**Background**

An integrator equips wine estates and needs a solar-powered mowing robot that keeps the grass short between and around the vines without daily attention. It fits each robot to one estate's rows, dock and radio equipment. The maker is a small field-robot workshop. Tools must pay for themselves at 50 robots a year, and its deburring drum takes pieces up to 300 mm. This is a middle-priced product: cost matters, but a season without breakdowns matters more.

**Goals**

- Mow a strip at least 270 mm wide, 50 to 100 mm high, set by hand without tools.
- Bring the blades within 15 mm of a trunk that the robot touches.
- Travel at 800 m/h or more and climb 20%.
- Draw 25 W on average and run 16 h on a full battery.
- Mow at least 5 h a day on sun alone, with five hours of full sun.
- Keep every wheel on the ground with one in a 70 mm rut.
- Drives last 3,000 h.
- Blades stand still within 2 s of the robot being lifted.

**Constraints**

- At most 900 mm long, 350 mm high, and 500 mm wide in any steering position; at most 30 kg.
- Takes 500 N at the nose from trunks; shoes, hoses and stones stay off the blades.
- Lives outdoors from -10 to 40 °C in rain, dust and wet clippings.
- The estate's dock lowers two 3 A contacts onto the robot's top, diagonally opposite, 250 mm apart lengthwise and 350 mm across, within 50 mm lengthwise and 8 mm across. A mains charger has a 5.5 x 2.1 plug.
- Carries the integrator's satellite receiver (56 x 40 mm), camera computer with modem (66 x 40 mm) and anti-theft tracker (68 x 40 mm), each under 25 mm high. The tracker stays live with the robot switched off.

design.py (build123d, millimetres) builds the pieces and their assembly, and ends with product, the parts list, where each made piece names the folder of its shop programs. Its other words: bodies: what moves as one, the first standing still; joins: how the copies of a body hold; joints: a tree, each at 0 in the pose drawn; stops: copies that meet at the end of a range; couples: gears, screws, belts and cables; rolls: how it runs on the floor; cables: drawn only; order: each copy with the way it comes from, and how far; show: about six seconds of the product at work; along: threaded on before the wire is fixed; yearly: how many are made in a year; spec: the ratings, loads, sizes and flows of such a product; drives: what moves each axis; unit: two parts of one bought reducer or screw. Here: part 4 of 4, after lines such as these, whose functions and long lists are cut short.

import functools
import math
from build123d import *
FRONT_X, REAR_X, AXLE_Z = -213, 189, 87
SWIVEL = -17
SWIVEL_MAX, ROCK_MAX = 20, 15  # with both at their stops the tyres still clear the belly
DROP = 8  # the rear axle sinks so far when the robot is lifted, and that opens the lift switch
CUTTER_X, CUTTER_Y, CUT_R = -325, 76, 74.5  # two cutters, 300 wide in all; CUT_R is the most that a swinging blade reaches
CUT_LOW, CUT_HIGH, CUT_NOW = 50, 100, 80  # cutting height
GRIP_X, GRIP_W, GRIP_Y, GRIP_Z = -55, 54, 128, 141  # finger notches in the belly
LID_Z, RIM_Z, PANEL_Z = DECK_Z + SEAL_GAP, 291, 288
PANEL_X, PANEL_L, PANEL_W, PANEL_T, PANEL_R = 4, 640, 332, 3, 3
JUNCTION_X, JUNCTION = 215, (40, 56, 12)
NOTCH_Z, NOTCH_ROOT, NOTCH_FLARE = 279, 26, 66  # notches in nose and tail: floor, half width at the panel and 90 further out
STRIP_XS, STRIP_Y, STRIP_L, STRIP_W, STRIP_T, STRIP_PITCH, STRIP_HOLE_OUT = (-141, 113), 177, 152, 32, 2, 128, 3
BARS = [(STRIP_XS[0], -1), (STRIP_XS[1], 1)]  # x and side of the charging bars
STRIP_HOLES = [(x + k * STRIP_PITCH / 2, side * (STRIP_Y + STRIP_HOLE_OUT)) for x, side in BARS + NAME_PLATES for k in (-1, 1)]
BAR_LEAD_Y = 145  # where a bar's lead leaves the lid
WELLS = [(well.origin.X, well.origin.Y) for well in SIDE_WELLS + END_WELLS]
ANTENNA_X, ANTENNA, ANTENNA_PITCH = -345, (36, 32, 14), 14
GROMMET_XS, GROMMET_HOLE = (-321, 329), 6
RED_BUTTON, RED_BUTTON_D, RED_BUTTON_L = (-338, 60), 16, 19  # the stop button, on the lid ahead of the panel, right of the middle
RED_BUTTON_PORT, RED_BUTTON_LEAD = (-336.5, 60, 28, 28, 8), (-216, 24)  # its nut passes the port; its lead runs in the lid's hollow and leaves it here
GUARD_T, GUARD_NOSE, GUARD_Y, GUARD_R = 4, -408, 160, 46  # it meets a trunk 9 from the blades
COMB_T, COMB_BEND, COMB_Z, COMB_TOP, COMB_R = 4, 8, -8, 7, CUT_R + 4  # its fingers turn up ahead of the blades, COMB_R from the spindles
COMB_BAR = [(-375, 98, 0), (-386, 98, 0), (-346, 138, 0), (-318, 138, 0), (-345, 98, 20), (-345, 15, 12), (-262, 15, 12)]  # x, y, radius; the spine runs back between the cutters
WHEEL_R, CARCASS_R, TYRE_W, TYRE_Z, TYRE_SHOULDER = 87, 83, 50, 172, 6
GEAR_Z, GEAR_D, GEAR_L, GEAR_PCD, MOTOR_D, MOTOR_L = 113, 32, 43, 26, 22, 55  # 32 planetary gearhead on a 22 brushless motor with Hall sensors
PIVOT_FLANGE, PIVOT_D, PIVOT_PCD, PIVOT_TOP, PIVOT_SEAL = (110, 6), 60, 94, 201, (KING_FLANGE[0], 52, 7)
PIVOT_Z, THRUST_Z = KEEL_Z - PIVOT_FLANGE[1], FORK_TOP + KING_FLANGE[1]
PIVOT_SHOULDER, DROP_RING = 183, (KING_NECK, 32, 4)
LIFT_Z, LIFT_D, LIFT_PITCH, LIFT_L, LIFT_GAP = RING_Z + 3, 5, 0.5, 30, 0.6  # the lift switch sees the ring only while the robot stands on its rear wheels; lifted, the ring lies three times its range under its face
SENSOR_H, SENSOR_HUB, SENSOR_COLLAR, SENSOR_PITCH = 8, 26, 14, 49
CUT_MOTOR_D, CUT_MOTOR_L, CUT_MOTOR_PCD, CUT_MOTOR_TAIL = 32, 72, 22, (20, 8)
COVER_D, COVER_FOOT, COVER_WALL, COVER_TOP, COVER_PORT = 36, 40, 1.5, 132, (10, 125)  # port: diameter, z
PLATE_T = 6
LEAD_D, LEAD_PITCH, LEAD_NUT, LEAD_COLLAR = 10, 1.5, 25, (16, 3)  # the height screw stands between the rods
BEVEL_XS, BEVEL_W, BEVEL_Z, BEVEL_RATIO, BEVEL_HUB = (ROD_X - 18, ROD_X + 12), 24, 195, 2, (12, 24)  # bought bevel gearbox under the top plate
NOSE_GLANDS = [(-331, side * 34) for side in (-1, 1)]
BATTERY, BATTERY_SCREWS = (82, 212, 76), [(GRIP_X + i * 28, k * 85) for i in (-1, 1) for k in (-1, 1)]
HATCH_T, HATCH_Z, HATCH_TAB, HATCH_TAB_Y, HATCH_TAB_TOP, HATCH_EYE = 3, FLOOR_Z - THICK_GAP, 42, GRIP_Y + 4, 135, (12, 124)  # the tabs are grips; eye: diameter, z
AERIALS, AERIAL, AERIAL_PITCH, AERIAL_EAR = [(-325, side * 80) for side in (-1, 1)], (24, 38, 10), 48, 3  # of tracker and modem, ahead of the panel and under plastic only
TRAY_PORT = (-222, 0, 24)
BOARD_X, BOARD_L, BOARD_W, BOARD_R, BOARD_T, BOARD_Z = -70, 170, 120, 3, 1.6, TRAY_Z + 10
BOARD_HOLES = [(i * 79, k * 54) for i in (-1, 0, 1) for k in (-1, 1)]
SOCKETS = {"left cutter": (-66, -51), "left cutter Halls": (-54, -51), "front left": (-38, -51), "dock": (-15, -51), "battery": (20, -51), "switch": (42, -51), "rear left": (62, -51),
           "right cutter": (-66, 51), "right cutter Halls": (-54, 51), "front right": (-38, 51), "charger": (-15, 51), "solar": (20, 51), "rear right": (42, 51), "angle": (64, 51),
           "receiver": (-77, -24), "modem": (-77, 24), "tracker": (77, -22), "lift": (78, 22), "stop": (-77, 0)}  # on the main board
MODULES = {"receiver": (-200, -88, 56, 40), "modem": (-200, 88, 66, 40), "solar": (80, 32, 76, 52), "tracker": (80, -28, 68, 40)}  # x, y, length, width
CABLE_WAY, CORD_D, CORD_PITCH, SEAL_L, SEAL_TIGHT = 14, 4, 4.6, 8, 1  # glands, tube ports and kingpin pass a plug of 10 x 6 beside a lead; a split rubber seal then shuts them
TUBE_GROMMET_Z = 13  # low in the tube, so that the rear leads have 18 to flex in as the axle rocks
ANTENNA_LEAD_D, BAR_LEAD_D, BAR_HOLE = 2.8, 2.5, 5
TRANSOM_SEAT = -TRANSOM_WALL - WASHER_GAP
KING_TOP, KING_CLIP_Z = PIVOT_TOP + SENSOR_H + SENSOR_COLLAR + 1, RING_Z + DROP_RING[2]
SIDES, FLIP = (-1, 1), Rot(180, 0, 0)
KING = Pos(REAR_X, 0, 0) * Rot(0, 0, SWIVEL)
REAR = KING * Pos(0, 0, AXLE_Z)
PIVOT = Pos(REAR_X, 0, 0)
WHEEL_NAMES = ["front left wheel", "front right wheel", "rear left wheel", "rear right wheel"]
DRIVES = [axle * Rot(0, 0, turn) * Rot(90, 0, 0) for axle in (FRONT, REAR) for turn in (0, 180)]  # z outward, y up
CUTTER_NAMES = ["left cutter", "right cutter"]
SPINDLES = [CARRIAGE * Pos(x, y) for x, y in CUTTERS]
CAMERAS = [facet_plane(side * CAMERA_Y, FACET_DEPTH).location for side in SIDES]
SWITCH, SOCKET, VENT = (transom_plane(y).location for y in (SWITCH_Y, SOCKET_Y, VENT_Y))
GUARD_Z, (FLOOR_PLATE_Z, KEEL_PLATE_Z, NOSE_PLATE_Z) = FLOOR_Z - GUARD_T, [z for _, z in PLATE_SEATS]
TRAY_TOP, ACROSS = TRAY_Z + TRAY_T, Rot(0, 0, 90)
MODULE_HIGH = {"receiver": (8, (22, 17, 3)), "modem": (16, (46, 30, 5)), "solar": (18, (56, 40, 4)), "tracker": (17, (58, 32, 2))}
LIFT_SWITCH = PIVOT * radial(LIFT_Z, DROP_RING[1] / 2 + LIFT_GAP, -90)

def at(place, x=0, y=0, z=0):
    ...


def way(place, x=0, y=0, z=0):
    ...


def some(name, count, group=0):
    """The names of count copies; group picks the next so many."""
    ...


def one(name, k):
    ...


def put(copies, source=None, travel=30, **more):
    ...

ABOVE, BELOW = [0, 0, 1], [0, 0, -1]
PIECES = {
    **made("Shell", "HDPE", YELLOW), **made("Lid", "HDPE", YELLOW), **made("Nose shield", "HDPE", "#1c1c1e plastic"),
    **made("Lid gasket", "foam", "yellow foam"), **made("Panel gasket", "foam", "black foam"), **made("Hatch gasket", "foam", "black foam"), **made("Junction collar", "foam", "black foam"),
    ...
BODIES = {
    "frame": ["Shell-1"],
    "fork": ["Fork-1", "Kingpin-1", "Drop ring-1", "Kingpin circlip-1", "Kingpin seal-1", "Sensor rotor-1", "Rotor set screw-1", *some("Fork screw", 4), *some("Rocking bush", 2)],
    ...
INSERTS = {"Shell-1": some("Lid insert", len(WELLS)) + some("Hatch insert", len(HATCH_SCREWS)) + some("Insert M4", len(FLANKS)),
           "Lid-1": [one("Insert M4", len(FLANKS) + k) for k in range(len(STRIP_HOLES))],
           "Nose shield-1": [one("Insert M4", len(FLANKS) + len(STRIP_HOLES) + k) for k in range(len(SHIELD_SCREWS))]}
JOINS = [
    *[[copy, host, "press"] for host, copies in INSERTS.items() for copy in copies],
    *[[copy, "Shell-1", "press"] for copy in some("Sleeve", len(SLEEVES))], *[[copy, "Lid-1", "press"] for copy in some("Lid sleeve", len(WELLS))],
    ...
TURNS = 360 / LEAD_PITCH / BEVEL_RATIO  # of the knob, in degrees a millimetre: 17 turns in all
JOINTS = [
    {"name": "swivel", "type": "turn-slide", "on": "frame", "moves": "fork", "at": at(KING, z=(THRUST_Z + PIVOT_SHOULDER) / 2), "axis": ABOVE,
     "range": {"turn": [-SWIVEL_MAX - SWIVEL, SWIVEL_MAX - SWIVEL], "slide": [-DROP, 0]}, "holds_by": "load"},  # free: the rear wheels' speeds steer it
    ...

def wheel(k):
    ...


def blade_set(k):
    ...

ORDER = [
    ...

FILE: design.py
    {"group": "electronics", "steps": [put("Tray-1"), put("Tray grommet-1", ABOVE), put(some("Standoff", len(BOARD_HOLES)), BELOW, 20), put(["Receiver-1", "Modem-1", "Solar charger-1", "Tracker-1"], ABOVE), put(some("Module screw", 8), BELOW),
                                       put("Main board-1", ABOVE), put(some("Board screw", len(BOARD_HOLES)), ABOVE)]},
    put("@electronics", ABOVE, 70), put(some("Tray screw", 4), ABOVE, 70),

    {"group": "panel", "steps": [put(["Solar laminate-1", "Solar cells-1"]), put(["Panel gasket-1", "Junction collar-1"], BELOW)]},
    {"group": "lid", "steps": [
        put("Lid-1"), put(INSERTS["Lid-1"], ABOVE, 15), put(some("Lid sleeve", len(WELLS)), BELOW, 15), put(["Grommet-1", "Blanking plug-1", *some("Bar grommet", 2)], ABOVE, 25),
        put("Antenna-1", ABOVE), put(some("Antenna washer", 2), BELOW, 40), put(some("Antenna screw", 2), BELOW, 40),
        put("Stop button-1", ABOVE), put("Button washer-1", BELOW, 40), put("Button nut-1", BELOW, 40), put("@panel", ABOVE), put(some("Charging bar", 2) + some("Name plate", 2), ABOVE), put(some("Strip screw", len(STRIP_HOLES)), ABOVE)]},
    put("Lid gasket-1", ABOVE), put("@lid", ABOVE), put(some("Lid washer", len(WELLS)), ABOVE, 50), put(some("Lid screw", len(WELLS)), ABOVE, 50),
    *[step for k in range(4) for step in wheel(k)], *blade_set(0), *blade_set(1), put("Comb-1", BELOW), put(some("Post screw", 2, 1), BELOW),
]

AFT, AHEAD, CABLE_Z = [1, 0, 0], [-1, 0, 0], 243


def cable(d, finish, *points):
    """Points are (place, direction) on the frame, or (body, place, direction)."""
    return {"d": d, "finish": f"{finish} rubber", "through": [list(p) if len(p) == 3 else ["frame", *p] for p in points]}


def plugged(name, heading, z=CABLE_Z, run=20):
    """The last two points of a lead that comes in level and drops into a socket of the main board."""
    x, y = BOARD_X + SOCKETS[name][0], SOCKETS[name][1]
    return ([x - run * heading[0], y - run * heading[1], z], heading), ([x, y, BOARD_Z + BOARD_T + 7], BELOW)


def on_module(name, x, y):
    return [MODULES[name][0] + x, MODULES[name][1] + y, TRAY_TOP + MODULE_HIGH[name][0] + MODULE_HIGH[name][1][2]]


def on_aerial(k):
    return [AERIALS[k][0] + AERIAL[0] / 2, AERIALS[k][1], NOSE_PLATE_Z + PLATE_T + AERIAL[2] / 2]


def side_leads(k, side):
    name, tail, y = ("left", "right")[k], GEAR_Z - GEAR_L - MOTOR_L, side * CORD_PITCH / 2
    (gx, gy), (bar_x, bar_side) = NOSE_GLANDS[k], BARS[k]
    return [
        cable(CORD_D, "grey", (at(DRIVES[k], z=tail), way(DRIVES[k], z=-1)), ([FRONT_X + y, 0, AXLE_Z + TUBE_GROMMET_Z], ABOVE), ([FRONT_X + y, 0, 150], ABOVE), ([TRAY_PORT[0], 2 * y, TRAY_TOP], ABOVE),
              ([-190, side * 10, 236], AFT), ([-150, side * 40, 238], [1, side * 0.3, 0]), *plugged(f"front {name}", [1, side * 0.4, 0], 238, 18)),
        cable(CORD_D, "grey", ("rear axle", at(DRIVES[2 + k], z=tail), way(DRIVES[2 + k], z=-1)), *[("rear axle", at(REAR, x=y, z=TUBE_GROMMET_Z + z), ABOVE) for z in (0, SEAL_L)],
              ("fork", at(KING, x=1.9 * y, z=THRUST_Z), ABOVE), ("fork", at(KING, x=-1.3 * y, y=1.3 * y, z=PIVOT_SHOULDER), ABOVE), *[("fork", at(KING, y=y, z=KING_TOP - z), ABOVE) for z in (SEAL_L, 0)],
              ([150, side * 18, 248], [-1, side * 0.4, 0]), ([60, side * 40, CABLE_Z], AHEAD), *plugged(f"rear {name}", [-1, side * 0.4, 0])),
        cable(CORD_D, "black", *[("carriage", at(SPINDLES[k], x=x, z=COVER_PORT[1]), AFT) for x in (CUT_MOTOR_TAIL[0] / 2, COVER_D / 2 + 2)], ([-284, side * 66, 192], [0, -side, -0.9]), ([-308, side * 47, 174], [-1, -side * 0.2, 0]),
              ([gx, gy + y, 204], ABOVE), ([gx, gy + y, 240], ABOVE), ([gx + 15, gy + side * 5, 254], AFT), ([-260, side * 48, 252], AFT), *plugged(f"{name} cutter", AFT)),
        cable(CORD_D, "black", (at(CAMERAS[k], z=-24), way(CAMERAS[k], z=-1)), ([gx, gy - y, 207], ABOVE), ([gx, gy - y, 241], ABOVE), ([gx + 16, gy - y, 254], AFT),
              ([-275, 34 + side * 4, 248 + side * 2], [1, 0.5, 0]), ([-228, 84 + side * 4, 244], [1, 0.3, 0]), (on_module("modem", -8, side * 6), BELOW)),
        cable(BAR_LEAD_D, ("red", "blue")[k], ([bar_x, bar_side * STRIP_Y, PANEL_Z], BELOW), ([bar_x, bar_side * (STRIP_Y - 14), 272], [0, -bar_side, -0.2]), ([bar_x, bar_side * BAR_LEAD_Y, LID_Z + 1], [0, -bar_side * 0.3, -1]),
              ([bar_x - 22, bar_side * (BAR_LEAD_Y - 12), 250], AHEAD), (((-190, -105, 254), [0, 1, 0]), ((-60, 115, 254), [-1, -0.6, 0]))[k], *plugged("dock", ([1, 0.6, 0], [-0.2, -1, 0])[k], 253, 16)),
    ]


# Supply rails
#   BAT    battery, 20.6 to 24 V, 10 A fuse on the board; feeds the tracker through a 1 A fuse
#   CHARGE solar charger (2 A; 4 A fuse, and no diode, so that it sees the battery), dock bars and rear socket (3 A chargers; a diode each, 4 A fuse);
#          a transistor joins it to BAT only while the cells are between 2 and 44 C, with the main switch on or off
#   +24V   BAT through the rear switch, which so cuts all six drives; 9.2 A with all of them at their limits
#   +5V    step-down converter, 2 A: receiver, camera computer with both cameras, angle sensor
#   +3V3   linear regulator, 0.3 A: processor, inertial unit, the motors' Hall sensors
# Loads and inputs
#   four gearmotors   brushless; one three-phase driver each, limited to 1.1 A, its current read; three Hall sensors to the driver, two of them to a timer input too;
#                     eight-core lead through gland or kingpin, on one 2 A plug
#   two cutter motors brushless; one three-phase driver each, limited to 2.2 A, its current and one Hall sensor read to find jams;
#                     eight-core lead with a loop for the height travel, which ends in a 3 A plug for the phases and one for the Hall sensors;
#                     a relay each shorts all three phases, and so brakes it, unless the lift switch feeds its coil and the processor's heartbeat runs
#   lift switch       three-core lead to both coils and to an input, which stops the wheels too; the inertial unit does the same on a tilt
#   angle sensor      analogue input; cameras: USB-C to the camera computer; antenna and both aerials: coaxial leads to receiver, tracker and modem
#   stop button       two opening contacts: one lies in the lift switch's line to both coils, the other has the four wheel drivers short their windings; four-core lead
#   no brakes or fan: it is stopped by the red button, by lifting it, from afar, or by the rear switch
# The battery's lead, the cameras' and the lid's five have slack to be drawn out by 120 and unplugged; the rear leads lie in a loose turn in the kingpin
# Each bar's lead is spot-welded to its underside, and every other end has a keyed plug, which isn't drawn
CABLES = [
    *side_leads(0, -1), *side_leads(1, 1),
    cable(5, "red", ([GRIP_X, -BATTERY[1] / 2 + 9, HATCH_Z + BATTERY[2] + 3], [0, -1, 0]), ([-85, -128, 188], AHEAD), ([-140, -132, 208], ABOVE), ([-95, -126, 234], [1, 0.1, 0.1]),
          *plugged("battery", [0.1, 1, 0], CABLE_Z, 30)),
    cable(5, "red", (at(SWITCH, z=TRANSOM_SEAT - 20), way(SWITCH, z=-1)), ([222, -22, 225], [-0.5, -0.6, 1]), ([160, -58, 246], AHEAD), ([60, -58, 248], AHEAD), *plugged("switch", [-1, 0.2, 0])),
    cable(4, "black", (at(SOCKET, z=-18), way(SOCKET, z=-1)), ([215, -55, 232], [-0.6, -0.2, 1]), ([150, -40, 253], [-1, 0.5, 0]), ([20, 10, 252], [-1, 0.3, 0]), *plugged("charger", [-1, 0.6, 0], 248)),
    cable(4, "grey", (at(PIVOT, y=17, z=PIVOT_TOP + SENSOR_H), ABOVE), ([150, 60, 238], AHEAD), *plugged("angle", [-1, -0.2, 0], 238)),
    cable(3, "grey", (at(LIFT_SWITCH, z=LIFT_L), way(LIFT_SWITCH, z=1)), ([180, -66, 216], [-0.4, 0, 1]), ([130, -20, 240], [-1, 0.6, 0]), *plugged("lift", [-1, 0.2, 0], 238)),
    cable(ANTENNA_LEAD_D, "black", (on_aerial(0), AFT), ([-150, -72, 253], AFT), ([55, -42, 250], [1, 0.2, 0]), (on_module("tracker", 0, -8), BELOW)),
    cable(ANTENNA_LEAD_D, "black", (on_aerial(1), AFT), ([-240, 96, 250], AFT), (on_module("modem", -18, 9), BELOW)),
    cable(5, "black", ([JUNCTION_X, 0, PANEL_Z - PANEL_T - JUNCTION[2]], BELOW), ([JUNCTION_X - 22, 8, 247], [-1, 0.4, 0]), ([140, 85, 252], [-0.5, 1, 0]), ([85, 122, 252], AHEAD), ([55, 95, 252], [0, -1, 0]),
          ([84, 62, 250], [1, -0.8, -0.1]), (on_module("solar", 22, 14), BELOW)),
    cable(4, "red", (on_module("solar", -22, -8), ABOVE), ([38, 24, 246], AHEAD), *plugged("solar", [-1, 1, 0], 240, 14)),
    cable(4, "black", (on_module("tracker", -24, 6), ABOVE), *plugged("tracker", AHEAD, 238, 22)),
    cable(4, "grey", (on_module("receiver", 7, 0), ABOVE), *plugged("receiver", [0.6, 1, 0], 234, 16)),
    cable(4, "grey", (on_module("modem", 18, 0), ABOVE), *plugged("modem", [0.6, -1, 0], 245, 20)),
    cable(3, "red", ([*RED_BUTTON, RIM_Z - RED_BUTTON_L], BELOW), ([-322, 56, 266], AFT), ([-245, 32, 269], [1, -0.3, 0]), ([*RED_BUTTON_LEAD, LID_Z + 1], [0.6, -0.15, -1]), *plugged("stop", [1, -0.4, 0], 246)),
    cable(ANTENNA_LEAD_D, "black", ([ANTENNA_X + ANTENNA[0] / 2 - 1, 0, NOTCH_Z + 8], AFT), ([GROMMET_XS[0], 0, NOTCH_Z + 1], BELOW), ([GROMMET_XS[0], 0, 266], BELOW), ([-303, 0, 253], AFT), ([-185, -12, 254], AFT), ([-160, -45, 255], [0, -1, 0]),
          ([-190, -78, 246], [-1, -0.6, -0.3]), (on_module("receiver", -7, 0), BELOW)),
]

product = {
    "name": "Solar vineyard mowing robot",
    "yearly": 50,
    "pieces": PIECES,
    "bodies": BODIES,
    "joins": JOINS,
    "joints": JOINTS,
    "stops": [
        *[{"joint": "swivel.turn", "at": side * SWIVEL_MAX - SWIVEL, "between": ["Fork-1", "Swivel stop-1"]} for side in SIDES],
        {"joint": "swivel.slide", "at": 0, "between": ["Kingpin-1", "Pivot bush-1"]}, {"joint": "swivel.slide", "at": -DROP, "between": ["Drop ring-1", "Pivot bush-2"]},
        *[{"joint": "rocking", "at": side * ROCK_MAX, "between": ["Axle clamp-1", "Fork-1"]} for side in SIDES],
        {"joint": "cutting height", "at": CUT_LOW - CUT_NOW, "between": ["Carrier-1", "Guard-1"]},
        {"joint": "cutting height", "at": CUT_HIGH - CUT_NOW, "between": ["Slide block-1", "Top plate-1"]}],
    "couples": [{"follows": "height screw", "drive": "height knob", "ratio": BEVEL_RATIO, "between": ["Gearbox output-1", "Gearbox input-1"], "unit": True},
                {"follows": "cutting height", "drive": "height screw", "ratio": LEAD_PITCH / 360, "between": ["Slide block-1", "Height screw-1"]}],
    "drives": [  # wheels: 28 rpm is 900 m/h; 24 mN m x 318 x 0.6
        *[{"joint": name, "by": [one("Gearmotor", k), one("Gearmotor shaft", k)], "rated": 4.5, "peak": 4.7, "speed": 168} for k, name in enumerate(WHEEL_NAMES)],
        *[{"joint": name, "by": [one("Cutter motor", k), one("Cutter motor shaft", k)], "rated": 0.1, "peak": 0.11, "speed": 24000} for k, name in enumerate(CUTTER_NAMES)]],
    "rolls": {"along": AHEAD, "wheels": [[name, one("Tyre", k)] for k, name in enumerate(WHEEL_NAMES)]},
    "cables": CABLES,
    "order": ORDER,
    "show": [
        {"move": {"swivel.turn": -SWIVEL, "height knob": (CUT_LOW - CUT_NOW) * TURNS}, "seconds": 1.2},
        {"move": {"roll": 400, "left cutter": 2880, "right cutter": -2880}, "seconds": 2, "steady": True},
        {"move": {"roll": 520, "swivel.turn": SWIVEL_MAX - SWIVEL, "left cutter": 4320, "right cutter": -4320}, "seconds": 1, "steady": True},
        {"move": {"roll": 640, "swivel.turn": 0, "left cutter": 5760, "right cutter": -5760}, "seconds": 1, "steady": True},
        {"move": {"height knob": (CUT_HIGH - CUT_NOW) * TURNS}, "seconds": 1}],
    "spec": {"size": [780, 400, 306], "grams": 27000, "volts": 24, "watts": 25, "run_hours": 16,
             "work": [{"drive": "height knob", "by": "hand", "out": "cutting height", "travel": CUT_HIGH - CUT_LOW, "newtons": 20}],
             "loads": [{"on": "Guard-1", "newtons": 500, "way": AFT, "at": [GUARD_NOSE, 0, GUARD_Z + GUARD_T / 2]},  # a trunk at full speed
                       {"on": "Comb-1", "newtons": 120, "way": ABOVE, "at": [COMB_BAR[0][0] + 10, CUTTER_Y, CUT_NOW + COMB_Z - COMB_T]},  # the nose rides up on a clod
                       {"on": "Tyre-1", "newtons": 330, "way": ABOVE, "at": [FRONT_X, -TYRE_Z, 0]},  # a drop at 5 g
                       {"joint": "front left wheel", "newton_metres": 4.7}, {"joint": "height knob", "newton_metres": 2}]},
}
